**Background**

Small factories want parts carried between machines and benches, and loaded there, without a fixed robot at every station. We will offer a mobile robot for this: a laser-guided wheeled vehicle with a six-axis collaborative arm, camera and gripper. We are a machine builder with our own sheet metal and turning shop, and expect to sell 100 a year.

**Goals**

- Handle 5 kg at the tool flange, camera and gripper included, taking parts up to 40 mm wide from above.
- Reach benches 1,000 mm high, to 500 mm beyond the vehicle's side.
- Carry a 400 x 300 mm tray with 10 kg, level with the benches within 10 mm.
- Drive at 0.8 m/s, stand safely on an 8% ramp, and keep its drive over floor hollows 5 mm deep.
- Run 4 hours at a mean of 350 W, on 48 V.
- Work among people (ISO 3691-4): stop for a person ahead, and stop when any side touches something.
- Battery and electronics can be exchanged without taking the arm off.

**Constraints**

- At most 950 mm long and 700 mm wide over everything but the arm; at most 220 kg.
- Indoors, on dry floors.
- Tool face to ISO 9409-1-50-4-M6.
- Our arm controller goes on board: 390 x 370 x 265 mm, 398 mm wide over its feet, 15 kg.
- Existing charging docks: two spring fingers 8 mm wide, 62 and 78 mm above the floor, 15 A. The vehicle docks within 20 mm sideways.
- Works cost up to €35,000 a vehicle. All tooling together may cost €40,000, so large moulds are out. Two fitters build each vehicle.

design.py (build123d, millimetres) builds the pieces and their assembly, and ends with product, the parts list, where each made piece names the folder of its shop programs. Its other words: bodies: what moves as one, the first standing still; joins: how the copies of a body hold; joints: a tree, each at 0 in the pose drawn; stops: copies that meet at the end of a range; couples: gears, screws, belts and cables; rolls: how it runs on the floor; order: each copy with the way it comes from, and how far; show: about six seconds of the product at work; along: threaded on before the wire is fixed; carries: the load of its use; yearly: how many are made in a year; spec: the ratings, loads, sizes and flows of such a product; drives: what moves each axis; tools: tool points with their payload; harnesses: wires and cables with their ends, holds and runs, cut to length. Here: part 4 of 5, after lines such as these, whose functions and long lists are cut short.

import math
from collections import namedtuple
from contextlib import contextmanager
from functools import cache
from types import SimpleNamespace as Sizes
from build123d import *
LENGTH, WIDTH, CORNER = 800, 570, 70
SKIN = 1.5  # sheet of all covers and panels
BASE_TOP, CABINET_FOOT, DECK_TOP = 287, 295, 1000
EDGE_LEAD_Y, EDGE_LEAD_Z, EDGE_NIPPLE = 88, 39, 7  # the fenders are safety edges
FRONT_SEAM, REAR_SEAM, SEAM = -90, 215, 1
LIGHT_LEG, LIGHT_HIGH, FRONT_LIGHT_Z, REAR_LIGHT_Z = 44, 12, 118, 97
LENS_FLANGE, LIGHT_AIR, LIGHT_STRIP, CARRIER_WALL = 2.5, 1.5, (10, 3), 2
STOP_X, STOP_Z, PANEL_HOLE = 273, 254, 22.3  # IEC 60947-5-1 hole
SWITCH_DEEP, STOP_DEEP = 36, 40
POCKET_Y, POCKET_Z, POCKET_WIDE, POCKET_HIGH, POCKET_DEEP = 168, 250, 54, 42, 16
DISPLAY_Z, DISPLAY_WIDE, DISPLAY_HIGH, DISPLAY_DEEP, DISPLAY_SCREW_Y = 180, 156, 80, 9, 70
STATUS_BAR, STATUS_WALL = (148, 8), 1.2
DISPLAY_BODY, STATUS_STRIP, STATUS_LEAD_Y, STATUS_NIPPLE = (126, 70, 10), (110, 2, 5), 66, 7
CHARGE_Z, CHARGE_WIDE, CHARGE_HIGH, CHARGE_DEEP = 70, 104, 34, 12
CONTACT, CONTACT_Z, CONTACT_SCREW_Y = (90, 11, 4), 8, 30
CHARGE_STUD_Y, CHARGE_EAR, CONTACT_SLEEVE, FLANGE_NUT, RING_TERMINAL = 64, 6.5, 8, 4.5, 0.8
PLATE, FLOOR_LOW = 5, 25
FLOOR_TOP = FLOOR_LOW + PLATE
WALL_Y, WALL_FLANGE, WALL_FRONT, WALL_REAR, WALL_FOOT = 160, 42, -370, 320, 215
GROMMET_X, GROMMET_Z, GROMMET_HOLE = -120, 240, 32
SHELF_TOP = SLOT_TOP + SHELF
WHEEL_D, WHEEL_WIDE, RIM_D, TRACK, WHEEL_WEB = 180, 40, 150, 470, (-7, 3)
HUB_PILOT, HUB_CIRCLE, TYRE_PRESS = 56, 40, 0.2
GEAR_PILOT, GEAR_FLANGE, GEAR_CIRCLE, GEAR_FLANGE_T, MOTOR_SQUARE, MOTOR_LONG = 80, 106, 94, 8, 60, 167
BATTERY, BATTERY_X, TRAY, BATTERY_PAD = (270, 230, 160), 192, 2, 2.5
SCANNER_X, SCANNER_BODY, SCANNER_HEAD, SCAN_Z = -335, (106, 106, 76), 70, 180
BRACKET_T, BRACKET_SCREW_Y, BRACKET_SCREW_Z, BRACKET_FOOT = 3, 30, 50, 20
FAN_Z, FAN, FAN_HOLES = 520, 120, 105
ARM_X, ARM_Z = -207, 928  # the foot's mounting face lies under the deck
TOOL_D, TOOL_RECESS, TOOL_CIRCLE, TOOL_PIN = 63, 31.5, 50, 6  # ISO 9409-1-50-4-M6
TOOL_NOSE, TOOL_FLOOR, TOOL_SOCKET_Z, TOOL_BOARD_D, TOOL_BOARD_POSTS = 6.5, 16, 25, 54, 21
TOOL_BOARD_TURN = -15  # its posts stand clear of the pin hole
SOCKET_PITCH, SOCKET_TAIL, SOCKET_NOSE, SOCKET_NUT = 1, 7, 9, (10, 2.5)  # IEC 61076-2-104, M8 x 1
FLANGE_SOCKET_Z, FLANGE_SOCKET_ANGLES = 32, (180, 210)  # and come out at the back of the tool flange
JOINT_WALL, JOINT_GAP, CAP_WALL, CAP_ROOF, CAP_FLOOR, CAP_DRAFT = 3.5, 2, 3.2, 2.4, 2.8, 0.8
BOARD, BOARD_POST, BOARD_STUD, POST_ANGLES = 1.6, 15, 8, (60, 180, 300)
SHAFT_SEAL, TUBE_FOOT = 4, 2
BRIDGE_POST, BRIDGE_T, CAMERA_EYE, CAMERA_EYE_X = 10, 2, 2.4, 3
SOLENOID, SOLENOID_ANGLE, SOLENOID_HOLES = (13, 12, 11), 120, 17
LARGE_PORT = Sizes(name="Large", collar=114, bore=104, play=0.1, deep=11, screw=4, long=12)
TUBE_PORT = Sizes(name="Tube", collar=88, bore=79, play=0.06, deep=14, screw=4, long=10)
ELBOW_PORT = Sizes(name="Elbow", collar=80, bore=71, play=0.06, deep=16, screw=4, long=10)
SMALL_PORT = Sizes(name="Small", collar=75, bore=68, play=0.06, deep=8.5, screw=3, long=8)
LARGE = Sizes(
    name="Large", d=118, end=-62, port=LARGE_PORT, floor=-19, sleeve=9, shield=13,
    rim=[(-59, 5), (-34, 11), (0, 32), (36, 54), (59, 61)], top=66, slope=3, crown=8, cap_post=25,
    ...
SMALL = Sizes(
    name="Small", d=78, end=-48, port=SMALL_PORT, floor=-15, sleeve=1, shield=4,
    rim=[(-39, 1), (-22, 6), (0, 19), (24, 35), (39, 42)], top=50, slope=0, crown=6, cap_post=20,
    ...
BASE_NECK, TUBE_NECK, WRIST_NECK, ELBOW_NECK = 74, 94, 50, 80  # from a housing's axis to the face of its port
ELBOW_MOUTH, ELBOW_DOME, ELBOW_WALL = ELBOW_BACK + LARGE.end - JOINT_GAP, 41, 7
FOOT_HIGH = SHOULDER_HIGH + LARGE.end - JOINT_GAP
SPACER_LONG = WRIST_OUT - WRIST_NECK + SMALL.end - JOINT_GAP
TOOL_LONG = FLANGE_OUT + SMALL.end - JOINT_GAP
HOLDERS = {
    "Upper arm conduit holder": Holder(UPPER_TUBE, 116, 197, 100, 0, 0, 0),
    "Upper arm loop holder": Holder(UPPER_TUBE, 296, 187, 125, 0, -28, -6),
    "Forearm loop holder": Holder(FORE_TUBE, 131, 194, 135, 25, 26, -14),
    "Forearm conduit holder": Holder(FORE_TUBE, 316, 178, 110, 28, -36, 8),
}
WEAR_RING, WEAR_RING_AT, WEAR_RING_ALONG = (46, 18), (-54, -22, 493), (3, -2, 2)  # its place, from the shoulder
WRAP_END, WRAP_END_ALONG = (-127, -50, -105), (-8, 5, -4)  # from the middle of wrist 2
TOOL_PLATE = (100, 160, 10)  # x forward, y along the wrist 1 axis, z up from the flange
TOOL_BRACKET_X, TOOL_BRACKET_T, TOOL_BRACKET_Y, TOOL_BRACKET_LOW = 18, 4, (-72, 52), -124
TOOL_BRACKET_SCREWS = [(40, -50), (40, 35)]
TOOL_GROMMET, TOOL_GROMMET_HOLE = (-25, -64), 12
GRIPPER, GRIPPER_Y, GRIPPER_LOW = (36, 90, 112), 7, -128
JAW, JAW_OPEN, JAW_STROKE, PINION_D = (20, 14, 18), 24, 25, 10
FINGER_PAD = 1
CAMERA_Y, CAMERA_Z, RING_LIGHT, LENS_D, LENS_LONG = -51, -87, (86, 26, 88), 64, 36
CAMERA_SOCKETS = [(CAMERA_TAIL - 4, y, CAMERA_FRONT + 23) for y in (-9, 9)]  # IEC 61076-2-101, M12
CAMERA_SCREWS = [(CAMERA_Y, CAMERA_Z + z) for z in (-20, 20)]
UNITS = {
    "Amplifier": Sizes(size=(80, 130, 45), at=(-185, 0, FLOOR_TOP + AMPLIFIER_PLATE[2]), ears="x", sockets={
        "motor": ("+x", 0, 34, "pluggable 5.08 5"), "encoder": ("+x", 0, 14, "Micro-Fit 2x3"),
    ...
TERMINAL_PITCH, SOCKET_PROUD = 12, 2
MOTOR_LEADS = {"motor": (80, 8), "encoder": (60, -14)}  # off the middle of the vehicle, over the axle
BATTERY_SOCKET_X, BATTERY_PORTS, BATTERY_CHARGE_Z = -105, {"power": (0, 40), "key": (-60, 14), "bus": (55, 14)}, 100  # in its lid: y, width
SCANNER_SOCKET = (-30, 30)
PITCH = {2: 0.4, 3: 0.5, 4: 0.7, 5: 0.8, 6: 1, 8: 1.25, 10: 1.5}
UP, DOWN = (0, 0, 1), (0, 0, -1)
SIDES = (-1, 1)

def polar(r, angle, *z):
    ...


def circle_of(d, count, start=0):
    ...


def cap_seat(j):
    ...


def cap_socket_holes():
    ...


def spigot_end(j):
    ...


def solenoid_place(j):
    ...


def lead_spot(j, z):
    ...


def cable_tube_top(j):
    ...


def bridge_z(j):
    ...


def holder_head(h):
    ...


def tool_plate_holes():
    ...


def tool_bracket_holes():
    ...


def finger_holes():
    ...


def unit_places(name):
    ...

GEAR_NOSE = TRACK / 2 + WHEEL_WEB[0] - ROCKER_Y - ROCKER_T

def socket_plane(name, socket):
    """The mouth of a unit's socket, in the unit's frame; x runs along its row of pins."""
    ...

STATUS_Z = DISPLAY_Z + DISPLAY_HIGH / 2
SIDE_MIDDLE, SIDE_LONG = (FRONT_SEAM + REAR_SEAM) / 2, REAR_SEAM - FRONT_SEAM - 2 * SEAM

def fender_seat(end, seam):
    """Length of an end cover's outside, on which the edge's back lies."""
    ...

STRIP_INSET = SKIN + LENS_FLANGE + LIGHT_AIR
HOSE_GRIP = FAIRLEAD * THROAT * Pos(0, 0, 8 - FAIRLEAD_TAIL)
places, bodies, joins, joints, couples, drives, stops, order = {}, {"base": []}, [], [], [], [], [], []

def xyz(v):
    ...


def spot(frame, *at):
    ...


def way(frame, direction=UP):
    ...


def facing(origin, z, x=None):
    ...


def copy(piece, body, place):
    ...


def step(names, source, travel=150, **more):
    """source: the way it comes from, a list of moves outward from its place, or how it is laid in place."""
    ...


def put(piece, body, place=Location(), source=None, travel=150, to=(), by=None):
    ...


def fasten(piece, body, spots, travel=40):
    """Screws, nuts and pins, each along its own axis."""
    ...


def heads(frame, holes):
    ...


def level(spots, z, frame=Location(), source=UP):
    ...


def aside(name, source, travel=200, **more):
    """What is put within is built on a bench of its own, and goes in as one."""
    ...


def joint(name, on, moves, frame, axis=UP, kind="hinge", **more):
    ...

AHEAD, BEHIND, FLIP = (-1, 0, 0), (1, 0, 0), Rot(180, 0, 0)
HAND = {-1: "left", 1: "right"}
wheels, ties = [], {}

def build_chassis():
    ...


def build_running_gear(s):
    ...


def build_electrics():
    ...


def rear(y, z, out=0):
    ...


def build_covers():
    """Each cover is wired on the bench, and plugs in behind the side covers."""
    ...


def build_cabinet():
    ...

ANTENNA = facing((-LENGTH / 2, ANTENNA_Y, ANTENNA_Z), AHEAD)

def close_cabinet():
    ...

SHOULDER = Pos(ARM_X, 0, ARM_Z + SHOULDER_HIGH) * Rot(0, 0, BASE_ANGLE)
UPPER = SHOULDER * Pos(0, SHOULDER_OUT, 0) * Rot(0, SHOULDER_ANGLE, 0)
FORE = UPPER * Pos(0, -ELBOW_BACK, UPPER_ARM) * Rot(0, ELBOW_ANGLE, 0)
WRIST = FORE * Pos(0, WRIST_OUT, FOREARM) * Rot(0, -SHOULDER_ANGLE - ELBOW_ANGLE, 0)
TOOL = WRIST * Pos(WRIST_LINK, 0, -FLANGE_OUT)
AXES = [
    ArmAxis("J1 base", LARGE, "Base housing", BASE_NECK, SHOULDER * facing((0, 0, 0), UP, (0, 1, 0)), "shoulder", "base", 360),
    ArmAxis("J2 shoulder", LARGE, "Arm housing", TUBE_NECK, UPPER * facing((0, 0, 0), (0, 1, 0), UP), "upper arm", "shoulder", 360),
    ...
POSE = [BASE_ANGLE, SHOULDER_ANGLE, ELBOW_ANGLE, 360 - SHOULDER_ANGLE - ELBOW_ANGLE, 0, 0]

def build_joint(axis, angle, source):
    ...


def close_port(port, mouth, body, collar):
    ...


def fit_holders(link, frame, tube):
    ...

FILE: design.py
def build_arm():
    mouth = lambda axis: axis.frame * Location(Plane.YZ.offset(axis.neck))
    base, shoulder, elbow, wrist_1, wrist_2, wrist_3 = AXES
    build_joint(base, POSE[0], UP)
    close_port(LARGE_PORT, Pos(ARM_X, 0, ARM_Z + FOOT_HIGH), "base", "Arm foot-1")
    build_joint(shoulder, POSE[1], UP)
    close_port(LARGE_PORT, mouth(base), "shoulder", "Base housing-1")
    upper_tube = put("Upper arm tube", "upper arm", mouth(shoulder))
    close_port(TUBE_PORT, mouth(shoulder), "upper arm", "Arm housing-1")
    build_joint(elbow, POSE[2], AHEAD)
    close_port(TUBE_PORT, mouth(elbow), "upper arm", "Arm housing-2")
    knee = FORE * facing((0, 0, 0), (0, 1, 0), UP)
    put("Elbow", "forearm", knee, way(knee, DOWN))
    close_port(LARGE_PORT, knee * Pos(0, 0, ELBOW_MOUTH), "forearm", "Elbow-1")
    fore_tube = put("Forearm tube", "forearm", FORE * Pos(0, 0, ELBOW_NECK), travel=60)
    close_port(ELBOW_PORT, FORE * Pos(0, 0, ELBOW_NECK), "forearm", "Elbow-1")
    build_joint(wrist_1, POSE[3], AHEAD)
    close_port(SMALL_PORT, mouth(wrist_1), "forearm", "Wrist housing-1")
    put("Wrist spacer", "wrist 1", mouth(wrist_2), way(mouth(wrist_2), DOWN))
    close_port(SMALL_PORT, mouth(wrist_2) * Pos(0, 0, SPACER_LONG), "wrist 1", "Wrist spacer-1")
    build_joint(wrist_2, POSE[4], AHEAD)
    close_port(SMALL_PORT, mouth(wrist_2), "wrist 1", "Wrist housing-2")
    build_joint(wrist_3, POSE[5], AHEAD)
    close_port(SMALL_PORT, mouth(wrist_3), "wrist 2", "Wrist housing-3")
    with aside("tool flange", DOWN, 60):
        put("Tool flange", "tool", TOOL)
        put("Tool socket", "tool", TOOL_SOCKET)
        fasten("Camera line socket", "tool", FLANGE_SOCKETS)
        posts, board = circle_of(2 * TOOL_BOARD_POSTS, 2), TOOL * Rot(0, 0, TOOL_BOARD_TURN)
        fasten("Standoff M3x5", "tool", level(posts, TOOL_FLOOR, board))
        put("Tool board", "tool", board * Pos(0, 0, TOOL_FLOOR + 5))
        fasten("Cap screw M3x5", "tool", level(posts, TOOL_FLOOR + 5 + BOARD, board))
    close_port(SMALL_PORT, TOOL * Pos(0, 0, TOOL_LONG), "tool", "Tool flange-1")
    for axis in AXES:
        with aside(axis.name + " cap", way(axis.frame), 70):
            cap = put("Socket cap" if axis is wrist_2 else f"{axis.j.name} cap", axis.case, axis.frame)
            if axis is wrist_2:
                fasten("Camera line socket", axis.case, CAP_SOCKETS)
                fasten("Panel nut M8", axis.case, [place * Pos(0, 0, -CAP_ROOF) * FLIP for place in CAP_SOCKETS], 60)
            put(f"{axis.j.name} cap gasket", axis.case, axis.frame, way(axis.frame, DOWN), 70, cap, "glue")
        fasten("Cap screw M3x8", axis.case, level([polar(axis.j.post_r, a) for a in POST_ANGLES], cap_seat(axis.j) + CAP_FLOOR, axis.frame), 25)
    fit_holders("Upper arm", UPPER, upper_tube)
    fit_holders("Forearm", FORE, fore_tube)
    put("Wear ring", "forearm", SHOULDER * facing(WEAR_RING_AT, WEAR_RING_ALONG), travel=30)


TOOL_SOCKET = TOOL * facing((0, SMALL_PORT.collar / 2, TOOL_SOCKET_Z), (0, 1, 0))
FLANGE_SOCKETS = [TOOL * facing(polar(SMALL_PORT.collar / 2, angle, FLANGE_SOCKET_Z), polar(1, angle, 0), polar(1, angle + 90, 0)) for angle in FLANGE_SOCKET_ANGLES]
CAP_SOCKETS = heads(AXES[4].frame, cap_socket_holes())
LENS = TOOL * facing((TOOL_BRACKET_X + TOOL_BRACKET_T + RING_LIGHT[0] / 2, CAMERA_Y, CAMERA_Z), (0, -1, 0), BEHIND)

def build_tooling():
    forward, back, pinion = way(TOOL, BEHIND), way(TOOL, AHEAD), TOOL * Pos(0, GRIPPER_Y, GRIPPER_LOW)
    stroke, feed = [JAW[1] / 2 - JAW_OPEN, JAW[1] / 2 + JAW_STROKE - JAW_OPEN], math.radians(PINION_D / 2)
    put("Tool pin", "tool", TOOL * Pos(-TOOL_CIRCLE / 2, 0, -5), DOWN, 30, "Tool flange-1", "press")
    put("Tool plate", "tool", TOOL, DOWN, 40)
    fasten("Countersunk screw M6x16, thread lock", "tool", heads(TOOL, tool_plate_holes()[:4]))
    put("Tool grommet", "tool", TOOL * Pos(*TOOL_GROMMET, -TOOL_PLATE[2]), DOWN, 30)
    with aside("camera and gripper", DOWN, 40):
        put("Tool bracket", "tool", TOOL)
        jaws = [pinion * Pos(0, s * JAW_OPEN) for s in SIDES]
        unit = step([copy("Gripper", "tool", TOOL), *[copy("Gripper jaw", f"{HAND[s]} jaw", place * Rot(0, 0, 90 + 90 * s)) for s, place in zip(SIDES, jaws)],
                     copy("Gripper pinion", "gripper pinion", pinion)], back)
        fasten("Countersunk screw M4x12", "tool", heads(TOOL, tool_bracket_holes()[:4]))
        for s, place, piece in zip(SIDES, jaws, ("Finger", "Hook finger")):
            finger = put(piece, f"{HAND[s]} jaw", place * Pos(JAW[0] / 2, 0, 0), forward)
            put("Finger pad", f"{HAND[s]} jaw", place * Pos(JAW[0] / 2, s * (FINGER_PAD - JAW[1]) / 2), way(TOOL, (0, -s, 0)), 15, finger, "glue")
            fasten("Cap screw M4x16, thread lock", f"{HAND[s]} jaw", heads(place * Pos(JAW[0] / 2, 0, 0), finger_holes()))
            joint(f"{HAND[s]} jaw", "tool", f"{HAND[s]} jaw", place, (0, s, 0), "slide", range=stroke)
        step([copy(piece, "tool", LENS) for piece in ("Ring light", "Camera lens", "Camera")], forward)
        fasten("Button screw M4x10", "tool", [TOOL * facing((TOOL_BRACKET_X, y, z), AHEAD) for y, z in CAMERA_SCREWS])
    fasten("Button screw M6x20, thread lock", "tool", level(TOOL_BRACKET_SCREWS, 0, TOOL))
    fasten("Nut M6", "tool", level(TOOL_BRACKET_SCREWS, -TOOL_PLATE[2] - TOOL_BRACKET_T, TOOL, DOWN), 12)
    put("Tool plug", "tool", TOOL_SOCKET)
    joint("gripper", "tool", "gripper pinion", pinion * Pos(0, 0, 20), DOWN, range=[round(mm / feed, 1) for mm in stroke])
    couples.extend({"follows": f"{HAND[s]} jaw", "drive": "gripper", "ratio": feed, "between": [jaw, unit[3]], "unit": True} for s, jaw in zip(SIDES, unit[1:]))
    drives.append({"joint": "gripper", "by": [unit[0], unit[3]], "rated": 1.4, "peak": 1.8, "speed": 570, "brake": True})  # no brake, but its worm locks itself


build_chassis()
for hand in SIDES:
    build_running_gear(hand)
build_electrics()
build_covers()
build_cabinet()
build_arm()
build_tooling()
close_cabinet()

# ================================================================ wiring
# 48 V: battery (40 A, switched on by the key) > fuse block. The charging contacts reach it through its 16 A fuse and diode, and are dead off the dock.
#   16 A, twice > one pole of each of two contactors in series > an amplifier's inrush limiter and power stage > wheel motor and its brake.
#   16 A > arm controller, 8 A > bus through the hollow shafts > three large driver boards (motor, pulsed brake, two encoders each)
#        > 6 A on the elbow's board > three small driver boards > 1 A on the last > tool board (24 V 1 A) > gripper. All of these at their rating take 5.6 A.
#    5 A > converter, 24 V 5 A > branch fuses: 2.5 A computer; 2.5 A safety controller with lights, contactor coils, the amplifiers' logic and the
#        wheel encoders; 1 A scanner, fed through the safety controller's terminals; 1 A radio; 1 A fan.
# 48 V, unswitched, 2 A: battery > key, held back past off against its spring > a contact of each stop button > the amplifiers' release inputs > wheel brakes.
#   The dead vehicle can be pushed only while the key is held; letting go, or either stop button, puts the brakes on.
# Safety controller: reads scanner, four safety edges, stop and start buttons, both wheel encoders and the contactors' mirror contacts, and picks the
#   scanner's field by the speed. It holds reversing and turning on the spot, where the scanner is blind, to 0.1 m/s, and works the corner lights and the status bar.
#   Every stop first ramps the wheels down, at 1.5 m/s2 ahead and 2.5 astern, and takes their torque off at standstill or after 0.7 s; then the brakes close.
#   Scanner: the arm's safeguard input; the arm halts under power, and all goes on once the field is free.
#   Stop button or edge: the contactors, and the arm's emergency input, whose relays cut all six drives; the start button resets it.
# Computer: CAN to safety controller, amplifiers and battery, Ethernet to scanner, radio and arm controller, USB to the display.
# Camera: Ethernet with power (48 V 0.35 A) and the ring light's 24 V (fused at 1 A) from the arm controller > dress pack > sockets in the cap of wrist 2
#   > hollow shafts of wrists 2 and 3 > sockets in the tool flange > camera and ring light. The camera's strobe output fires the light.
harnesses = []
BASE_WIRED, CABINET_WIRED = ties["shelf"]["tie"], "Door catch-1"  # the base is wired before sill, battery and covers go in
POLES = (("+48V", "red"), ("GND", "black"))
WHEEL_AMPS = 10  # 400 W from 48 V, at 85%


def end(on, by, mouth, **more):
    return {"on": on, "by": by, "at": spot(mouth), "out": way(mouth), "row": way(mouth, BEHIND), **more}


def socket(unit, name, number=1):
    plug, mouth = UNITS[unit].sockets[name][3], Pos(*unit_places(unit)[number - 1]) * Location(socket_plane(unit, name))
    later = {"after": CABINET_WIRED} if mouth.position.Z > BASE_TOP and name in ("power", "stops", "network") else {}
    return end(f"{unit}-{number}", "ferrule", mouth, pitch=TERMINAL_PITCH) if plug.startswith("ferrule") else end(f"{unit}-{number}", plug, mouth, **later)


def amplifier_sockets(name):
    return {HAND[s]: socket("Amplifier", name, k) | {"keyed": "label"} for k, s in enumerate(SIDES, 1)}


def tied(*names):
    return {name: ties[name] for name in names}


def breakout(at, along):
    return {"at": at, "along": along}


def harness(name, ends, runs, after=BASE_WIRED, **contents):
    harnesses.append({"name": name, "after": after, "ends": ends, "runs": runs, **contents})


def wire_link(name, a, b, way_there, wires, cover=None, **more):
    """Wires (net, size and colour, amps) from pin to like pin."""
    run = {"via": ["a", *way_there, "b"], **({"cover": cover} if cover else {})}
    harness(name, {"a": a, "b": b}, [run], wires=[[net, f"a.{k}", f"b.{k}", size, amps] for k, (net, size, amps) in enumerate(wires, 1)], **more)


def cable_link(name, a, b, way_there, kind, d, cores=(), amps=0.1, dressed=False, **more):
    """cores: net, pin and colour."""
    cores = [[net, str(pin), str(pin), colour, amps] for net, pin, colour in cores]
    run = {"via": ["a", *way_there, "b"], **({"dressed": True} if dressed else {})}
    harness(name, {"a": a, "b": b}, [run], cables=[{"kind": kind, "d": d, "from": "a", "to": "b", **({"cores": cores} if cores else {"amps": amps})}], **more)


def supply(size, amps):
    return [(net, f"{size} mm2 {colour}", amps) for net, colour in POLES]


def branches(net):
    return [(f"{net}{k}", "2.5 mm2 red", WHEEL_AMPS) for k in (1, 2)]


def fan_out(source, loads):
    """Pairs of wires from one plug's pins in turn; loads: end, its first pin, two nets, size, amps."""
    pairs = [(net, f"{to}.{pin + k}", f"{size} {('brown', 'blue')[k]}", amps) for to, pin, nets, size, amps in loads for k, net in enumerate(nets)]
    return [[net, f"{source}.{k}", *rest] for k, (net, *rest) in enumerate(pairs, 1)]


def battery_port(name, plug):
    mouth = facing((BATTERY_X + BATTERY_SOCKET_X, BATTERY_PORTS[name][0], FLOOR_TOP + TRAY + BATTERY[2] + SOCKET_PROUD), UP, (0, 1, 0))
    return end("Battery-1", plug, mouth, after="Battery-1", keyed="label")


def wire_power():
    wire_link("Battery lead", battery_port("power", "SB50"), socket("Fuse block", "battery"), [166, (25, 0, 268)], supply(10, 35))
    studs = {name: end(f"Brass flange nut M4-{k}", "ring M4", facing((LENGTH / 2 - CHARGE_DEEP - FLANGE_NUT, s * CONTACT_SCREW_Y, CHARGE_Z + s * CONTACT_Z), (0, s, 0.5), AHEAD))
             for name, k, s in (("minus", 1, -1), ("plus", 4, 1))}
    charge = end("Battery-1", "XT60", facing((BATTERY_X + BATTERY[0] / 2 + SOCKET_PROUD, 0, FLOOR_TOP + TRAY + BATTERY_CHARGE_Z), BEHIND, (0, 1, 0)), after="@rear cover")
    # This lead and the display's follow the rear cover until it is off the chassis
    harness("Charging lead", {"battery": charge, **studs}, [["battery", 280, (368, s * 40, 170), (368, s * 85, 175), (372, s * 100, 115), name] for name, s in zip(studs, SIDES)], "Rear fender-1",
            wires=[["CHARGE", "battery.2", "plus.1", "2.5 mm2 flex red", 15], ["GND", "battery.1", "minus.1", "2.5 mm2 flex black", 15]])
    wire_link("Contactor feed", socket("Fuse block", "drives"), socket("Contactor", "lower"), [60, (-73, 40, 118)], branches("FUSED"))
    wire_link("Contactor bridge", socket("Contactor", "upper"), socket("Contactor", "upper", 2), [70, (-31, 75, 255)], branches("BRIDGE"))
    wire_link("Converter feed", socket("Fuse block", "converter"), socket("Converter", "in"), [115, (-73, -63, 112)], supply(1, 3))
    wire_link("Converter output", socket("Converter", "out"), socket("Branch fuse block", "in"), [65, (-53, -70, 116)], [("+24V", "1 mm2 brown", 5), ("0V", "1 mm2 blue", 5)])
    wire_link("Arm supply", socket("Fuse block", "arm"), socket("Arm controller", "power"), [175, (-65, 0, 340)], supply(2.5, 12), "sleeve")
    amplifiers = amplifier_sockets("power")
    harness("Drive supply", {"plus": socket("Contactor", "lower", 2), "minus": socket("Fuse block", "return"), **amplifiers},
            [["plus", 110, (-66, 60, 100), "fork"], ["minus", 68, "fork"], ["fork", 130, (-85, -20, 45), "left"], ["fork", 165, (-85, 80, 36), "right"]],
            holds={"fork": breakout((-55, 15, 75), DOWN)},
            wires=[[net, f"{pole}.{k}", f"{side}.{pin}", f"2.5 mm2 {colour}", WHEEL_AMPS] for k, side in enumerate(amplifiers, 1)
                   for pin, pole, net, colour in ((1, "plus", f"DRIVE{k}", "red"), (2, "minus", "GND", "black"))])
    fan = end("Cabinet fan-1", "lead", facing((SKIN + 18 - LENGTH / 2, -20, FAN_Z - FAN / 2), DOWN, (0, 1, 0)), pitch=2, after="@end panel")
    loads = {"computer": socket("Computer", "power"), "safety": socket("Safety controller", "power"), "radio": socket("Radio", "power"), "fan": fan}
    ways = (("computer", 1, "COMPUTER", 1.2), ("safety", 1, "SAFETY", 1.5), ("safety", 3, "SCANNER", 0.5), ("radio", 1, "RADIO", 0.2), ("fan", 1, "FAN", 0.15))
    harness("24 V supply", {"fuses": socket("Branch fuse block", "out"), **loads},
            [["fuses", 125, (-85, -30, 250), "shelf", 80, "computer"], ["shelf", 80, "safety"],
             ["fuses", 165, (-70, -35, 315), "cabinet", 80, "radio"], ["cabinet", 340, (-330, -20, 335), (-372, -20, 400), "fan"]],
            holds=tied("shelf", "cabinet"), wires=fan_out("fuses", [(load, pin, (f"+24V_{net}", "0V"), "0.75 mm2", amps) for load, pin, net, amps in ways]))


def signals(to, *pairs):
    """Pairs of nets for the pins of one end, as fan_out takes them."""
    return [(to, 2 * k + 1, nets, "0.25 mm2", 0.2) for k, nets in enumerate(pairs)]


def wire_drives():
    logic = []
    for k, s in enumerate(SIDES, 1):
        leads = {name: end(f"Wheel gearmotor-{k}", "lead", facing((-MOTOR_SQUARE / 2, s * y, WHEEL_D / 2 + z), AHEAD, (0, 1, 0)), pitch=3) for name, (y, z) in MOTOR_LEADS.items()}
        phases = [(f"{phase}{k}", f"1.5 mm2 flex {colour}", 10) for phase, colour in zip("UVW", ("brown", "black", "grey"))]
        wire_link(f"{HAND[s].title()} motor lead", leads["motor"], socket("Amplifier", "motor", k), [130],
                  phases + [(f"BRAKE{k}{pole}", "0.5 mm2 flex white", 0.15) for pole in "+-"], after="Mounting rail-1")
        lines = zip(("5V", "0V", "A+", "A-", "B+", "B-"), ("brown", "blue", "white", "black", "green", "yellow"))
        cable_link(f"{HAND[s].title()} encoder lead", leads["encoder"], socket("Amplifier", "encoder", k), [125], "6x0.14 screened cable", 5,
                   [(f"ENCODER{k}_{line}", pin, colour) for pin, (line, colour) in enumerate(lines, 1)], after="Mounting rail-1")
        logic += signals(HAND[s], ("+24V", "0V"), (f"STO{k}_1", f"STO{k}_2"), (f"SPEED{k}_A+", f"SPEED{k}_A-"), (f"SPEED{k}_B+", f"SPEED{k}_B-"))
    harness("Drive control", {"safety": socket("Safety controller", "drives"), **amplifier_sockets("logic")},
            [{"via": ["safety", 135, (-95, 132, 220), "right drop", 80, "fork"], "cover": "sleeve"},
             {"via": ["fork", 68, "right"], "cover": "twisted"}, {"via": ["fork", 170, (-95, 100, 52), "floor", 64, "left"], "cover": "twisted"}],
            holds={"fork": breakout((-90, 130, 100), DOWN), **tied("right drop", "floor")}, wires=fan_out("safety", logic))
    nodes = {"safety": socket("Safety controller", "bus"), "computer": socket("Computer", "bus") | {"keyed": "label"}, **amplifier_sockets("bus"), "battery": battery_port("bus", "Micro-Fit 2x1")}
    ways = [["safety", 100, "computer"], ["computer", 345, (-215, -25, 250), (-190, -60, 266), (-130, -108, 226), (-80, -140, 215), "left drop", 160, (-85, -125, 90), "left"],
            ["left", 135, (-112, -85, 52), "floor", 82, "right"], ["right", 195, (-100, 75, 85), (-72, 140, 120), "right drop", 275, (-40, 140, 235), (55, 75, 245), "battery"]]
    harness("CAN bus", nodes, [{"via": via, "cover": "twisted"} for via in ways], holds=tied("left drop", "floor", "right drop"),
            wires=[[net, f"{a}.{k + 2 * (a != 'safety')}", f"{b}.{k}", f"0.34 mm2 {colour}", 0.1] for a, *_, b in ways for k, net, colour in ((1, "CAN_H", "yellow"), (2, "CAN_L", "green"))])


def wire_controls():
    scanner = {s: end("Laser scanner-1", plug, facing((SCANNER_X + SCANNER_SOCKET[0], s * (SCANNER_BODY[1] / 2 + SOCKET_PROUD), SHELF_TOP + SCANNER_SOCKET[1]), (0, s, 0)))
               for s, plug in zip(SIDES, ("M12 4", "M12 8"))}
    cable_link("Scanner data", scanner[-1], socket("Computer", "scanner"), [100], "Cat6", 4.5, after="@scanner")
    cable_link("Scanner safety", scanner[1], socket("Safety controller", "scanner"), [115], "6x0.14 screened cable", 5,  # pins and colours of IEC 60947-5-2
               [("+24V_SCANNER", 1, "brown"), ("OSSD1", 2, "white"), ("0V", 3, "blue"), ("OSSD2", 4, "black"), ("FIELD1", 5, "grey"), ("FIELD2", 6, "pink")], 0.5, after="@scanner")
    cable_link("Radio data", socket("Computer", "radio"), socket("Radio", "network"), [190, (-75, -88, 280), (-110, -88, 322)], "Cat6", 4.5)
    cable_link("Antenna lead", end("Antenna-1", "lead", ANTENNA * Pos(0, 0, -16) * FLIP), socket("Radio", "antenna"), [185], "coax", 2.8, after="@end panel")
    cable_link("Arm data", socket("Computer", "arm"), socket("Arm controller", "network"), [250, (-90, -70, 290), (-85, -64, 380)], "Cat6", 4.5)
    cable_link("Display lead", socket("Computer", "display"), end("Touch display-1", "USB-C", rear(0, DISPLAY_Z, DISPLAY_DEEP - 10) * FLIP),
               [170, "tie", 640, (130, -115, 205), (160, -20, 198), (180, 80, 198), (250, 85, 198), (290, 10, 201)], "USB cable", 4, amps=0.5, after="Battery-1", holds={"tie": ties["display"]})
    relays = {f"{name} {k}": socket("Contactor", name, k) for name in ("coil", "mirror") for k in (1, 2)}
    loads = [(to, pin, nets, "0.5 mm2", 0.2) for k in (1, 2) for to, pin, nets in (
        (f"coil {k}", 1, (f"COIL{k}", "0V")), (f"mirror {k}", 1, (f"MIRROR{k}", f"MIRROR_TEST{k}")),
        ("arm", 2 * k - 1, (f"ARM_EMERGENCY{k}", f"ARM_EMERGENCY_TEST{k}")), ("arm", 2 * k + 3, (f"ARM_SAFEGUARD{k}", f"ARM_SAFEGUARD_TEST{k}")))]
    harness("Stop outputs", {"safety": socket("Safety controller", "stops"), "arm": socket("Arm controller", "stops"), **relays},
            [["safety", 110, (-95, 58, 255), "coil 1"], ["safety", 110, (-95, 90, 255), "coil 2"], ["safety", 140, (-80, 56, 268), "mirror 1"], ["safety", 140, (-80, 92, 268), "mirror 2"],
             {"via": ["safety", 235, (-90, 72, 280), (-75, 68, 350), "arm"], "cover": "sleeve"}], wires=fan_out("safety", loads))


def pigtail(name, s, at, out, ends, runs, holds, wires, after, fitted):
    """A cover's own harness. Gives the half of its plug that is clipped to the wall, behind the side cover."""
    half = lambda direction, **more: end(f"{HAND[s].title()} wall-1", f"Micro-Fit 2x{math.ceil(len(wires) / 2)}", facing(at, direction, UP), **more)
    harness(name, {"plug": half(out, mates=f"{HAND[s].title()} trunk.{name}", after=fitted, fitted_in_place="status" in ends), **ends}, runs, after, holds=holds, wires=wires)
    return {name: half(-Vector(out), mates=f"{name}.plug")}


def wire_covers(s):
    side, k, y = HAND[s], SIDES.index(s) + 1, s * (WALL_Y + PLATE + 10)
    pads = lambda number, at, out: end(f"Light strip-{number}", "solder", facing(at, out, UP), pitch=4)
    edge = lambda fender, x, y, out: end(fender, "lead", facing(Vector(x, y, EDGE_LEAD_Z) + Vector(out) * (EDGE_NIPPLE + 2), out, UP), pitch=2)
    lamp, sense = (lambda to: signals(to, (to.upper().replace(" ", "_"), "0V"))), (lambda name: signals("edge", (f"{name}_EDGE", f"{name}_EDGE_BACK")))
    inset = STRIP_INSET + LIGHT_STRIP[1] / 2
    pad_x, pad_y = LENGTH / 2 - inset, WIDTH / 2 - CORNER - LIGHT_LEG
    button = lambda hand, x: end(f"Emergency stop button-{SIDES.index(hand) + 1}", "solder", facing((STOP_X + x, hand * (WIDTH / 2 + 1 - STOP_DEEP), STOP_Z), (0, -hand, 0), UP), pitch=4)
    ends = {"stop": button(s, -2),
            "switch": end("Start button-1" if s > 0 else "Key switch-1", "solder", rear(s * POCKET_Y, POCKET_Z, -POCKET_DEEP - SWITCH_DEEP) * FLIP, pitch=5),
            f"rear {side}": pads(k + 2, (pad_x, s * pad_y, REAR_LIGHT_Z), (0, -s, 0))}
    runs = [{"via": ["plug", 50, "fork"], "cover": "sleeve"}, ["fork", 100, "stop"], ["fork", 150, (300, s * 178, 248), "switch"],
            {"via": ["fork", 235, (320, s * 182, 220), (378, s * 155, 200), "tie"], "cover": "sleeve"}, ["tie", 80, f"rear {side}"]]
    holds = {"fork": breakout((205, y + s * 5, GROMMET_Z), BEHIND), "tie": ties[f"rear {side}"]}
    loads, key = signals("stop", *[(f"STOP{k}{n}", f"TEST{k}{n}") for n in (1, 2)]) + lamp(f"rear {side}"), []
    if s > 0:
        ends["status"] = end("Status strip-1", "lead", facing((LENGTH / 2 + DISPLAY_DEEP / 2, STATUS_STRIP[0] / 2, STATUS_Z + STATUS_STRIP[1] / 2), (0, 1, 0), BEHIND), pitch=2)
        runs.append(["tie", 170, (380, 120, 130), (370, 85, 190), *[(LENGTH / 2 - x, STATUS_LEAD_Y, STATUS_Z + STATUS_BAR[1] / 2) for x in (12, 1)], "status"])
        loads += signals("switch", ("START", "START_24V")) + lamp("status")
    else:  # the brake release passes the key and a third contact of each stop button
        ends |= {"edge": edge("Rear fender-1", LENGTH / 2, -EDGE_LEAD_Y, AHEAD), "near": button(-1, 5), "far": button(1, 5)}
        holds |= tied("rear top left", "rear top right")
        runs += [["tie", 150, (380, -110, 70), "edge"], ["fork", 108, "near"],
                 {"via": ["fork", 255, (325, -180, 230), (372, -135, 236), "rear top left", 184, "rear top right", 240, (372, 135, 236), (330, 185, 232), (285, 205, 250), "far"], "cover": "twisted"}]
        loads += sense("REAR")
        live, on, release = (f"plug.{2 * len(loads) + n}" for n in (1, 2, 3))
        key = [[*wire, "0.5 mm2 orange", 0.3] for wire in (
            ("KEY", live, "switch.1"), ("ON", on, "switch.2"), ("RELEASE", release, "near.2"), ("RELEASE_KEY", "switch.3", "far.1"), ("RELEASE_LINK", "far.2", "near.1"))]
    plugs = pigtail(f"Rear {side} pigtail", s, (150, y, GROMMET_Z), BEHIND, ends, runs, holds, fan_out("plug", loads) + key, "Rear fender-1", "@rear cover")
    plugs |= pigtail(f"{side.title()} edge pigtail", s, (10, y, GROMMET_Z + 22), BEHIND, {"edge": edge(f"Side fender-{k}", SIDE_MIDDLE, s * WIDTH / 2, (0, -s, 0))},
                     [{"via": ["plug", 230, (80, s * 190, 262), (105, s * 235, 262), (70, s * 268, 255), "tie", 180, "edge"], "cover": "twisted"}], {"tie": ties[f"{side} cover"]},
                     fan_out("plug", sense(side.upper())), f"Side fender-{k}", f"@{side} cover")
    trunk = [f"{side} 1", 84, f"{side} 2", 84, f"{side} 3", 44, f"Rear {side} pigtail"]
    runs = [[f"{side} 1", 72, f"{side.title()} edge pigtail"]]
    holds = tied(*trunk[:-1:2])
    if s > 0:
        ends = {"front left": pads(1, (-pad_x, -pad_y, FRONT_LIGHT_Z), (0, 1, 0)), "edge": edge("Front fender-1", -LENGTH / 2, EDGE_LEAD_Y, BEHIND),
                "front right": pads(2, (CORNER + LIGHT_LEG - LENGTH / 2, WIDTH / 2 - inset, FRONT_LIGHT_Z), BEHIND)}
        plugs |= pigtail("Front pigtail", s, (-40, y, GROMMET_Z - 35), AHEAD, ends,
                         [{"via": ["plug", 200, (-88, 185, 188), (-112, 225, 150), "skirt side 2", 108, "skirt side 1", 245, (-330, 262, 118), (-378, 215, 118), "skirt front"], "cover": "sleeve"},
                          ["skirt side 1", 30, "front right"], ["skirt front", 290, "front left"], ["skirt front", 115, (-378, 88, 80), "edge"]],
                         tied("skirt front", "skirt side 1", "skirt side 2"), fan_out("plug", lamp("front left") + lamp("front right") + sense("FRONT")), "Front fender-1", "@front skirt")
        runs.append([f"{side} 1", 115, (-8, y + 8, 228), "Front pigtail"])
    taps = [(wire[0], wire[1].replace("plug", h["name"]), *wire[3:]) for h in harnesses if h["name"] in plugs for wire in h["wires"] if wire not in key]
    wires = [[net, f"safety.{pin}", *rest] for pin, (net, *rest) in enumerate(taps, 1)]
    grommet = [(GROMMET_X, s * 148, GROMMET_Z), (GROMMET_X + 8, s * 182, GROMMET_Z)]
    if s > 0:
        runs.append({"via": ["safety", 145, *grommet, *trunk], "cover": "sleeve"})
    else:
        plugs |= {"battery": battery_port("key", "Micro-Fit 2x2"), **amplifier_sockets("release")}
        holds |= {"fork": breakout((-122, -25, 268), (0, 1, 0)), **tied("left drop", "floor")}
        runs += [{"via": ["safety", 160, (-125, 80, 266), "fork", 225, (-120, -110, 264), *grommet, *trunk], "cover": "sleeve"},
                 {"via": ["fork", 290, (-90, -50, 272), (20, -60, 262), "battery"], "cover": "sleeve"},
                 {"via": ["fork", 200, (-90, -110, 255), "left drop", 150, (-80, -138, 90), "left", 160, (-108, -105, 55), "floor", 62, "right"], "cover": "twisted"}]
        live, on, release = (wire[1].replace("plug", "Rear left pigtail") for wire in key[:3])
        wires += [[net, a, b, "0.5 mm2 " + ("black" if net == "GND" else "orange"), 0.3] for net, a, b in (
            ("KEY", "battery.1", live), ("ON", "battery.2", on), ("RELEASE", release, "left.1"), ("RELEASE", "left.3", "right.1"), ("GND", "battery.3", "left.2"), ("GND", "left.4", "right.2"))]
    harness(f"{side.title()} trunk", {"safety": socket("Safety controller", side), **plugs}, runs, holds=holds, wires=wires)


BOARD_SOCKETS = {"port": "J1", "shaft": "J2", "motor": "J3", "brake": "J4"}


def board_of(axis):
    return f"{axis.j.name} driver board-{AXES.index(axis) % 3 + 1}"


def board_socket(axis, name):
    return {"board": board_of(axis), "ref": BOARD_SOCKETS[name], **({"fitted_in_place": True} if name == "motor" else {})}


def arch(j):
    """Height to which the wires rise over a board's plugs."""
    return j.shield + BOARD_POST + 26 - 3 * (j is SMALL)


def through_shaft(axis):
    return [spot(axis.frame, 0, 0, z) for z in (cable_tube_top(axis.j) - 10, spigot_end(axis.j) - TUBE_FOOT)]


def past_flat(axis, name, y):
    j = axis.j
    return [spot(axis.frame, *p) for p in (((j.sockets[name][0] + j.flat) / 2 + 3, j.sockets[name][1], arch(j) - 2), (j.flat + 5, y, j.shield + BOARD_POST))]


def wire_joint(axis, motor_long, brake_long):
    j, frame, number = axis.j, axis.frame, AXES.index(axis) % 3 + 1
    (_, y, _), size, amps = lead_spot(j, 0), *(("AWG18", 10) if j is LARGE else ("AWG22", 2.2))
    winding = end(f"{j.name} motor stator-{number}", "lead", frame * Pos(*lead_spot(j, j.stack[1] + j.winding)) * Rot(0, 0, 90), pitch=1.8)
    wire_link(f"{axis.name} motor", board_socket(axis, "motor"), winding, [motor_long, *past_flat(axis, "motor", y), spot(frame, *lead_spot(j, j.shield + 2))],
              [(f"PHASE_{phase}", f"{size} silicone {colour}", amps) for phase, colour in zip("WVU", ("blue", "yellow", "red"))], after=board_of(axis))
    coil = end(f"{j.name} brake solenoid-{number}", "lead", frame * solenoid_place(j) * facing((0, -SOLENOID[1] / 2, 8), (0, -1, 0), BEHIND), pitch=1.2)
    round_star = [spot(frame, *polar(j.post_r - (10 if j is LARGE else 7), angle, j.shield + 7)) for angle in (45, 75)]
    wire_link(f"{axis.name} brake", board_socket(axis, "brake"), coil, [brake_long, *past_flat(axis, "brake", -y), *round_star],
              [("BRAKE_48V", "AWG26 silicone red", 0.1), ("BRAKE", "AWG26 silicone black", 0.1)], after=board_of(axis))


def wire_arm():
    base, shoulder, elbow, wrist_1, wrist_2, wrist_3 = AXES
    for axis in AXES:
        wire_joint(axis, *((85, 130) if axis.j is LARGE else (62, 85)))
    port = lambda axis: board_socket(axis, "port")
    into = lambda axis: [spot(axis.frame, axis.j.d / 2, 0, 1), *past_flat(axis, "port", 0)[::-1]]
    links = [  # the joint whose shaft it passes, what it feeds, its far end, its way on from the wire bridge, gauge, amps
        (base, base, socket("Arm controller", "arm"), [330, *through_shaft(base), (ARM_X, 0, ARM_Z - 25), "riser", 460, (-80, 0, 840), (-70, 0, 580)], 18, 8),
        (shoulder, shoulder, port(base), [245, *through_shaft(shoulder), *into(base)], 18, 7),
        (None, elbow, port(elbow), [470, *into(shoulder)[::-1], *into(elbow)], 18, 6.5),
        (elbow, wrist_1, port(wrist_1), [565, *through_shaft(elbow), spot(FORE, 0, 8, 15), spot(FORE, 0, 0, ELBOW_NECK), *into(wrist_1)], 20, 5.6),
        (wrist_1, wrist_2, port(wrist_2), [180, *through_shaft(wrist_1), *into(wrist_2)], 22, 3.9),
        (wrist_2, wrist_3, port(wrist_3), [150, *through_shaft(wrist_2), *into(wrist_3)], 24, 2.3),
        (wrist_3, None, {"board": "Tool board-1", "ref": "J1"}, [106, *through_shaft(wrist_3)], 26, 0.6)]  # all 103 lie on the axis: 3,500 degrees a metre at a full turn
    for axis, to, far, way_there, gauge, amps in links:
        near, holds = port(shoulder), {}
        if axis:
            near, holds = board_socket(axis, "shaft"), tied("riser") if axis is base else {}
            holds["bridge"] = {"by": board_of(axis).replace("driver board", "wire bridge"), "at": spot(axis.frame, 0, 0, bridge_z(axis.j) + BRIDGE_T / 2), "along": way(axis.frame)}
            way_there = [55 if axis.j is LARGE else 34, spot(axis.frame, axis.j.sockets["shaft"][0] / 2, 0, arch(axis.j) + 1), "bridge", *way_there]
        kind = "silicone" if to else "flex"
        pair = [(net, f"AWG{22 if gauge < 22 else max(24, gauge)} {kind} {colour}", 0.1) for net, colour in (("BUS_A", "white"), ("BUS_B", "green"))]
        wire_link("Bus to " + (to.name if to else "tool"), near, far, way_there, [(net, f"AWG{gauge} {kind} {colour}", amps) for net, colour in POLES] + pair, "twisted",
                  after="@" + to.name if to else "Tool board-1", holds=holds)
        if to in (wrist_1, None):
            harnesses[-1]["wires"][0][:2] = "+48V_FUSED>+48V", "a.5"  # the wires get thinner here
    # The tool's wires come up through the shaft with its flange. A shrink sleeve makes their thin bundle up to the bridge's eye
    near.update(after="@tool flange", fitted_in_place=True)
    holds["bridge"]["after"] = "@tool flange"
    harnesses[-1]["runs"] = [{"via": ["a", *way_there[:3]], "cover": "shrink"}, [*way_there[2:], "b"]]
    tool_nets, tool_colours = ("TOOL_24V", "GND", "TOOL_A", "TOOL_B"), ("grey", "red", "white", "brown")
    wire_link("Tool socket lead", {"board": "Tool board-1", "ref": "J2", "fitted_in_place": True}, end("Tool socket-1", "lead", TOOL_SOCKET * Pos(0, 0, -SOCKET_TAIL) * FLIP, pitch=1.2), [26, spot(TOOL, 0, 18, 36)],
              [(net, f"AWG26 silicone {colour}", 1) for net, colour in zip(tool_nets, tool_colours)], after="Tool board-1")
    gripper = end("Gripper-1", "lead", TOOL * facing((0, GRIPPER_Y + GRIPPER[1] / 2, -40), (0, 1, 0)))
    cable_link("Gripper lead", end("Tool socket-1", "M8 8", TOOL_SOCKET * Pos(0, 0, 28), drawn="Tool plug-1"), gripper, [120, spot(TOOL, 0, 98, -8)],
               "4x0.25 cable", 4, zip(tool_nets, (5, 8, 1, 2), tool_colours), 1, after="Tool plug-1")


LINES = ("data", "light")
LIGHT_CORES = [("+24V_LIGHT", 1, "brown"), ("0V_LIGHT", 3, "blue")]
DATA_CORES = [("TD+", 1, "yellow"), ("RD+", 2, "white"), ("TD-", 3, "orange"), ("RD-", 4, "blue")]  # IEC 61076-2-114


def line_sockets(sockets, first, inside=False, **more):
    """Ends at a pair of sockets: the plugs outside, or the solder cups inside."""
    if inside:
        return {line: end(f"Camera line socket-{first + k}", "solder", sockets[k] * Pos(0, 0, -SOCKET_TAIL) * FLIP, pitch=1.4, **more) for k, line in enumerate(LINES)}
    return {line: end(f"Camera line socket-{first + k}", f"M8 {4 - k}", sockets[k] * Pos(0, 0, SOCKET_NOSE), **more) for k, line in enumerate(LINES)}


def wire_dress_pack():
    """In a white hose from the deck to the upper arm, in black conduit over the elbow, and in a white wrap round wrist 1, where it splits into its leads."""
    via = lambda *points: [spot(SHOULDER, *p) for p in points]
    grips = [(f"{piece}-1", places[piece][0] * holder_head(h)) for piece, h in HOLDERS.items()] + [("Deck fairlead-1", HOSE_GRIP)]
    holds = {name: {"by": by, "at": spot(grip), "along": way(grip)} for name, (by, grip) in zip(("upper arm 1", "upper arm 2", "forearm 1", "forearm 2", "deck"), grips)}
    holds["wrap end"] = breakout(spot(WRIST, *WRAP_END), way(WRIST * facing(WRAP_END, WRAP_END_ALONG)))
    sources = {name: socket("Arm controller", port) | {"fitted_in_place": True} for name, port in (("controller", "camera"), ("supply", "light"))}
    # Nothing slides at the deck: the hose is gripped there, and its loop winds round the foot as the base turns
    loop = [(-315, 25, 1015), (-320, 110, 1010), (-345, 190, 1010), (-335, 260, 1020), (-285, 265, 1055), (-263, 200, 1090), (-255, 150, 1145)]
    elbow = via((-123, 86, 370), (-114, 45, 440), (-68, -8, 500), (0, -42, 521), (85, -55, 513))
    runs = [["controller", 470, (-70, -45, 560), (-70, -100, 840), "camera 1"], ["supply", 470, (-70, -78, 560), (-70, -108, 840), "camera 1"],
            ["camera 1", 115, "camera 2", 195, (-290, -152, 902), (-316, -110, 922), "deck"],
            {"via": ["deck", 740, *loop, "upper arm 1"], "cover": "white conduit 12"},
            {"via": ["upper arm 1", 192, "upper arm 2", 536, *elbow, "forearm 1", 209, "forearm 2"], "cover": "conduit 18"},
            {"via": ["forearm 2", 720, *via((438, -32, 333), (500, -68, 287), (460, -47, 224), (353, 2, 175)), "wrap end"], "cover": "white conduit 12"},
            ["wrap end", 195, *via((184, 103, 126), (185, 135, 130), (220, 152, 150), (250, 149, 185)), "data"],
            ["wrap end", 160, *via((187, 100, 132), (190, 122, 144), (222, 133, 160), (250, 133, 183)), "light"]]
    harness("Dress pack", sources | line_sockets(CAP_SOCKETS, 3, exit=way(WRIST, DOWN)), runs, "Tool plug-1", holds=holds | tied("camera 1", "camera 2"),
            cables=[{"kind": "Cat6 robot cable white", "d": 5, "from": "controller", "to": "data", "amps": 0.3},
                    {"kind": "2x0.25 robot cable white", "d": 4.2, "from": "supply", "to": "light",
                     "cores": [[net, str(k), str(pin), colour, 0.3] for k, (net, pin, colour) in enumerate(LIGHT_CORES, 1)]}])


def wire_hollow_wrist():
    # No loop outside follows full turns of all three wrist axes. The leads from the wrap go through wrists 2 and 3, and not straight on to the tool
    wrist_2, wrist_3 = AXES[4:]
    in_2, in_3 = (lambda *points, frame=axis.frame: [spot(frame, *p) for p in points] for axis in (wrist_2, wrist_3))
    shaft = [(CAMERA_EYE_X, 0, z) for z in (cable_tube_top(SMALL) - 10, spigot_end(SMALL) - TUBE_FOOT)]
    eye = lambda axis, **more: {"by": board_of(axis).replace("driver board", "wire bridge"), "at": spot(axis.frame, CAMERA_EYE_X, 0, bridge_z(SMALL) + BRIDGE_T / 2), "along": way(axis.frame), **more}
    half = lambda out, other, **more: end("Small wire bridge-3", "PicoBlade 6", wrist_3.frame * facing((2, -16, 38), out, (0, 1, 0)), mates=f"Camera line in {other}.plug", fitted_in_place=True, **more)
    cores = [(line, *core) for line, group in zip(LINES, (DATA_CORES, LIGHT_CORES)) for core in group]
    wires = [[net, f"{line}.{pin}", f"plug.{k}", f"AWG28 flex {colour}", 0.3] for k, (line, net, pin, colour) in enumerate(cores, 1)]
    harness("Camera line in wrist 2", line_sockets(CAP_SOCKETS, 3, True) | {"plug": half(BEHIND, "wrist 3")},
            [{"via": via, "cover": "twisted"} for via in (
                ["data", 75, *in_2((-18, -20, 33), (-24, -12, 33), (-14, -8, 40), (0, -4, 43)), "bridge"],
                ["light", 75, *in_2((2, -24, 34), (8, -17, 37), (14, -8, 43), (8, -1, 44)), "bridge"],
                ["bridge", 170, *in_2(*shaft), *in_3((SMALL.d / 2, -3, 1), (SMALL.flat + 5, -4.5, 19), (26, -6, 42), (15, -13, 42)), "plug"])],
            "@" + wrist_3.name, holds={"bridge": eye(wrist_2)}, wires=wires)
    harness("Camera line in wrist 3", line_sockets(FLANGE_SOCKETS, 1, True) | {"plug": half(AHEAD, "wrist 2", after="@tool flange")},
            [{"via": via, "cover": "twisted"} for via in (
                ["plug", 45, *in_3((-10, -12, 39), (-4, -6, 43), (2, -3, 42)), "bridge", 111, *in_3(*shaft), "fork"], ["fork", 16, "data"], ["fork", 16, "light"])],
            "Tool board-1", wires=wires, holds={"bridge": eye(wrist_3, after="@tool flange"), "fork": breakout(spot(TOOL, *polar(14, 195, FLANGE_SOCKET_Z)), way(TOOL, polar(1, 195, 0)))})


def wire_camera():
    via = lambda *points: [spot(TOOL, *p) for p in points]
    curl = lambda *points: via(*[Spline(*points) @ (k / 16) for k in range(17)])
    flange = line_sockets(FLANGE_SOCKETS, 1)
    data, strobe = (end("Camera-1", plug, LENS * facing(at, AHEAD)) for plug, at in zip(("M12 8", "M12 4"), CAMERA_SOCKETS))
    trigger, feed = (end("Ring light-1", "lead", LENS * facing((-RING_LIGHT[0] / 2, 2.5 * s, 0), AHEAD)) for s in SIDES)
    cable_link("Camera lead", flange["data"], data, [360, *curl((-100, -4, 31), (-130, -29, 20), (-153, -73, -6), (-158, -115, -51), (-122, -137, -94), (-76, -133, -107), (-42, -125, -100))],
               "Cat6 white", 5, amps=0.3, dressed=True, after="Tool plug-1")
    cable_link("Ring light lead", flange["light"] | {"fitted_in_place": True}, feed,
               [275, *via((-90, -58, 36), (-83, -78, 52), (-50, -81, 54), (-31, -69, 32), (*TOOL_GROMMET, 0), (*TOOL_GROMMET, -50))], "2x0.25 cable white", 4, LIGHT_CORES, 0.3, after="Tool plug-1")
    cable_link("Strobe lead", strobe | {"fitted_in_place": True}, trigger, [305, *curl((-42, -122, -75), (-85, -120, -63), (-118, -110, -69), (-127, -90, -86), (-110, -68, -93), (-70, -56, -91))],
               "2x0.25 cable white", 4, [("STROBE", 4, "black"), ("CAMERA_0V", 3, "blue")], dressed=True, after="Tool plug-1")


wire_power()
wire_drives()
wire_controls()
for hand in SIDES:
    wire_covers(hand)
wire_arm()
wire_dress_pack()
wire_hollow_wrist()
wire_camera()

# ================================================================ the product
S235, DC01, GALVANISED, PA12 = "mild steel S235", "steel DC01", "galvanised steel DX51D", "PA12"
AL5052, AL6061, AL6063, AL7075, A356 = "aluminium 5052-H32", "aluminium 6061-T6", "aluminium 6063-T6", "aluminium 7075-T6", "aluminium A356"
WHITE, BLACK, GREY, PALE_BLUE, SILVER = "#eeeeee paint", "black paint", "#a8a59d paint", "#cfdeee plastic", "aluminium"
GEARMOTOR = "servo gearmotor 48 V 400 W, 1.27 N m, with encoder, 0.4 N m spring brake and planetary wheel gearbox 30 to 1"
CASTOR = "ball-raced vehicle castor, 100 high, wheel 75 x 25 with polyurethane tread, holes 61.5 x 51.5, 75 kg"
LARGE_REDUCER = "strain wave reducer, hat type with crossed roller bearing and input cover, size 25, 100 to 1, 108 N m mean, 157 N m peak"
SMALL_REDUCER = "strain wave reducer, hat type with crossed roller bearing and input cover, size 14, 100 to 1, 11 N m mean, 28 N m peak"
LARGE_MOTOR = "frameless torque motor 85 x 18, bore 51, 1.9 N m at 11.5 A, 48 V, 3400 rpm free"
SMALL_MOTOR = "frameless torque motor 50 x 8, bore 26, 0.25 N m, 48 V"
# The board pulls it in with 48 V for 0.1 s, which gives 0.6 N at the full gap even when hot, and holds it at 20% duty with 3 N and 1 W
BRAKE = "pull solenoid 12 V 1.5 W, 96 ohm, 24 W for 0.1 s, stroke 2.5, its spring 0.3 N out and 0.7 N in, with a hardened 5 mm brake pin that stands {} out"
SAFETY_EDGE = "self-adhesive EPDM safety edge 30 x 11 with contact strip, 8k2 end resistor and lead, "

SWING_LATCH = "snap-in swing handle latch 28 x 114, quarter turn with detents and lock"
PARALLEL_GRIPPER = "parallel gripper with 24 V 1 A servo motor, encoder, worm gearbox, rack and pinion, stroke 50"
SMART_CAMERA = "smart camera with lens and red ring light, power over Ethernet, 8 W"


def made(material, finish):
    return {"material": material, "finish": finish}


def bought(name, finish, grams, **more):
    return {"bought": name, "finish": finish, "grams": grams, **more}


def thread(d, start, along, long, pitch=None, male=False):
    return {"male": male, "d": d, "pitch": pitch or PITCH[d], "from": xyz(start), "to": xyz(Vector(start) + Vector(along) * long)}


def output_threads(j):
    return [thread(j.port.screw, (x, y, j.end), UP, 2.5 * j.port.screw) for x, y in circle_of(j.ring_circle, 8)]


def standoff(long, stud=6):
    return bought(f"male-female hexagon standoff M3 x {long} + {stud}, 5.5 across flats, brass", "brass", 0.22 * long,
                  threads=[thread(3, (0, 0, 0), DOWN, stud, male=True), thread(3, (0, 0, long), DOWN, min(6, long - 1))])


def copies(name, piece):
    return [place * piece for place in places[name]]


PANEL_THREAD = [thread(22, (0, 0, 0), DOWN, 16, 1, True)]
SOCKET_THREADS = [thread(8, (0, 0, 0), DOWN, SOCKET_TAIL, SOCKET_PITCH, True), thread(8, (0, 0, 3), UP, SOCKET_NOSE - 3, SOCKET_PITCH, True)]
PIECES = {
    "Floor plate": made(S235, BLACK),
    "Left wall": made(S235, BLACK),
    "Right wall": made(S235, BLACK),
    "Bulkhead": made(S235, BLACK),
    "Castor bridge": made(S235, BLACK),
    "Shelf": made(S235, BLACK),
    "Pivot lug": made(S235, BLACK),
    "Sill lug": made(S235, BLACK),
    "Cover post": made(S235, BLACK),
    "Rocker": made(S235, BLACK),
    "Pivot boss": made(S235, BLACK),
    "Castor pad": made(S235, BLACK),
    "Pivot pin": made("stainless steel 303", "stainless steel"),
    "Wheel hub": made(AL6061, SILVER),
    "Pivot bush": bought("flanged plain bush 16 x 18 x 8, flange 24, wrapped bronze, 120 MPa", "bronze", 6, material="bronze"),
    "Rocker stop pin": {"bought": "ISO2338 10x24"},
    "Tyre": bought("press-on tyre 180 x 40, bore 150, polyurethane on a steel band, 250 kg", "dark grey rubber", 750, material="polyurethane"),
    "Wheel gearmotor": bought(GEARMOTOR, BLACK, 3100),
    "Wheel gearmotor output": bought(GEARMOTOR, "steel", 500, threads=[thread(6, (x, y, GEAR_NOSE), DOWN, 13) for x, y in circle_of(HUB_CIRCLE, 6)]),
    "Castor plate": bought(CASTOR, "zinc steel", 153),
    "Castor fork": bought(CASTOR, "zinc steel", 194),
    "Castor wheel": bought(CASTOR, "grey plastic", 87),
    "Wall grommet": bought("rubber grommet for a 32 hole in 5 mm plate", "black rubber", 6, material="rubber"),
    "Tie mount": bought("self-adhesive cable tie mount 20 x 20", "white plastic", 1, material="PA6"),
    "Battery": bought("lithium-ion NMC battery pack 48 V 40 Ah, 13 cells in series, in a steel case, with protection of every cell group, thermistor, 40 A fuse, CAN, an unswitched output with a 2 A fuse, and a charge port with blocking diode and 16 A fuse", "dark blue paint", 15500),
    "Battery tray": made(GALVANISED, "zinc steel"),
    "Battery clamp": made(GALVANISED, "zinc steel"),
    "Battery pad": bought("self-adhesive cellular rubber pad 66 x 14 x 4", "black rubber", 6, material="foam"),
    "Rail end stop": bought("snap-on end stop for top hat rail, 6 wide", "grey plastic", 6, material="PA6"),
    "Mounting rail": bought("top hat rail EN 60715 TH35 x 7.5, 290 long", "zinc steel", 100),
    "Amplifier": bought("servo amplifier 48 V 15 A, CANopen, with inrush limiter, 24 V logic supply, safe torque off, encoder output, brake output and brake release input", BLACK, 450),
    "Amplifier plate": made(AL5052, SILVER),
    "Computer": bought("fanless navigation computer 24 V 25 W with inertial sensor, Ethernet switch and CAN", SILVER, 700),
    "Safety controller": bought("safety controller 24 V 5 W, two channels, with speed monitor, inputs for 8k2 edges, delayed outputs, CAN, lamp outputs and feed-through terminals for the scanner's supply", "yellow plastic", 350),
    "Fuse block": bought("rail fuse and distribution block 58 V, three fuses of 16 A and one of 5 A", "grey plastic", 300),
    "Contactor": bought("rail contactor 48 V DC, two poles of 40 A, 24 V coil with suppressor and mirror contact", "light grey plastic", 250),
    "Converter": bought("rail DC converter 48 V to 24 V 120 W", SILVER, 400),
    "Branch fuse block": bought("rail fuse and distribution block 32 V, two fast fuses of 2.5 A and three of 1 A", "grey plastic", 110),
    "Arm controller": bought("arm controller for 48 V DC, 390 x 370 x 265, with two-channel inputs for emergency stop and for safeguard stop, two relays that cut the arm off, camera port with power over Ethernet, a 24 V output fused at 1 A and an arm output of 8 A, 25 A for a second", "light grey paint", 15000),
    "Radio": bought("WLAN client radio 24 V 4 W", "dark grey paint", 300),
    "Laser scanner": bought("2D safety laser scanner with switched fields, 360 degrees, 24 V 10 W", "black plastic", 800,
                            threads=[thread(4, (SCANNER_BODY[0] / 2, s * BRACKET_SCREW_Y, BRACKET_SCREW_Z), AHEAD, 10) for s in SIDES]),
    "Scanner bracket": made(AL5052, SILVER),
    "Scanner sill": made("ABS", "white plastic"),
    "Contact block": made(PA12, "black plastic"),
    "Charging contact": made("copper", "nickel"),
    "Contact sleeve": bought("spacer sleeve 8 x 4.3 x 8, nickel-plated brass", "nickel", 2.4, material="brass"),
    "Brass flange nut M4": bought("serrated flange nut M4, brass", "brass", 1.6, material="brass", threads=[thread(4, (0, 0, 0), UP, FLANGE_NUT)]),
    "Front skirt": made(DC01, WHITE),
    "Front cover": made(DC01, WHITE),
    "Rear cover": made(DC01, WHITE),
    "Side cover": made(DC01, WHITE),
    "Seam tab": made(DC01, WHITE),
    "Service flap": made(DC01, WHITE),
    "Side panel": made(DC01, WHITE),
    "Door": made(DC01, WHITE),
    "End panel": made(DC01, WHITE),
    "Light lens": made("resin", "#a9adb2 plastic"),
    "Light strip": bought("flexible LED strip 24 V 2 W in silicone, 190 long, self-adhesive, with solder pads", "white plastic", 8),
    "Light carrier": made(PA12, "white plastic"),
    "Status strip": bought("LED strip 24 V 0.5 W, 110 x 5 x 2, self-adhesive, with leads", "white plastic", 2),
    "Switch pocket": made(PA12, "#3a3a3e plastic"),
    "Display housing": made(PA12, "white plastic"),
    "Status bar": made("resin", "#4fb58f plastic"),
    "Touch display": bought("touch display module 5.5 inch, USB, 5 V 2 W, with adhesive gasket", "#1b1e1e plastic", 140),
    "Key switch": bought("key switch 22 mm, three positions, the left one spring-returned to off, 60 V 2 A", "stainless steel", 60, threads=PANEL_THREAD),
    "Start button": bought("push button 22 mm, 24 V 2 A", "black plastic", 40, threads=PANEL_THREAD),
    "Emergency stop button": bought("emergency stop button 22 mm, head 40, twist release, 3 NC", "red plastic", 50, threads=PANEL_THREAD),
    "Stop legend plate": bought("legend plate 70 x 52 for a 22 mm stop button", "yellow plastic", 4),
    "Panel nut M22": bought("panel nut M22 x 1", "nickel", 5, threads=[thread(22, (0, 0, 0), UP, 4, 1)]),
    "Front fender": bought(SAFETY_EDGE + f"corners formed to R70, {fender_seat(-1, FRONT_SEAM)} long at its back", "black rubber", 310, material="rubber EPDM"),
    "Rear fender": bought(SAFETY_EDGE + f"corners formed to R70, 30 x 22 with 14 of overtravel between them, {fender_seat(1, REAR_SEAM)} long at its back", "black rubber", 320, material="rubber EPDM"),
    "Side fender": bought(SAFETY_EDGE + f"{SIDE_LONG} long", "black rubber", 80, material="rubber EPDM"),
    "Top plate": made(AL5052, BLACK),
    "Cabinet floor": made(AL5052, BLACK),
    "Frame post": made(AL6063, SILVER),
    "Long rail": made(AL6063, SILVER),
    "Cross rail": made(AL6063, SILVER),
    "Arm plate": made(AL6061, SILVER),
    "Deck": made(AL5052, WHITE),
    "Work plate": made(AL5052, "#8e8f93 paint"),
    "Foot collar": made(PA12, "white plastic"),
    "Deck fairlead": made(PA12, "white plastic"),
    "Fairlead band clamp": bought("worm drive hose clip DIN 3017, 16 to 27, band 12 x 0.7", "stainless steel", 10),
    "Hinge pin half": bought("weld-on lift-off hinge 10 x 50", "steel", 20, material=S235),
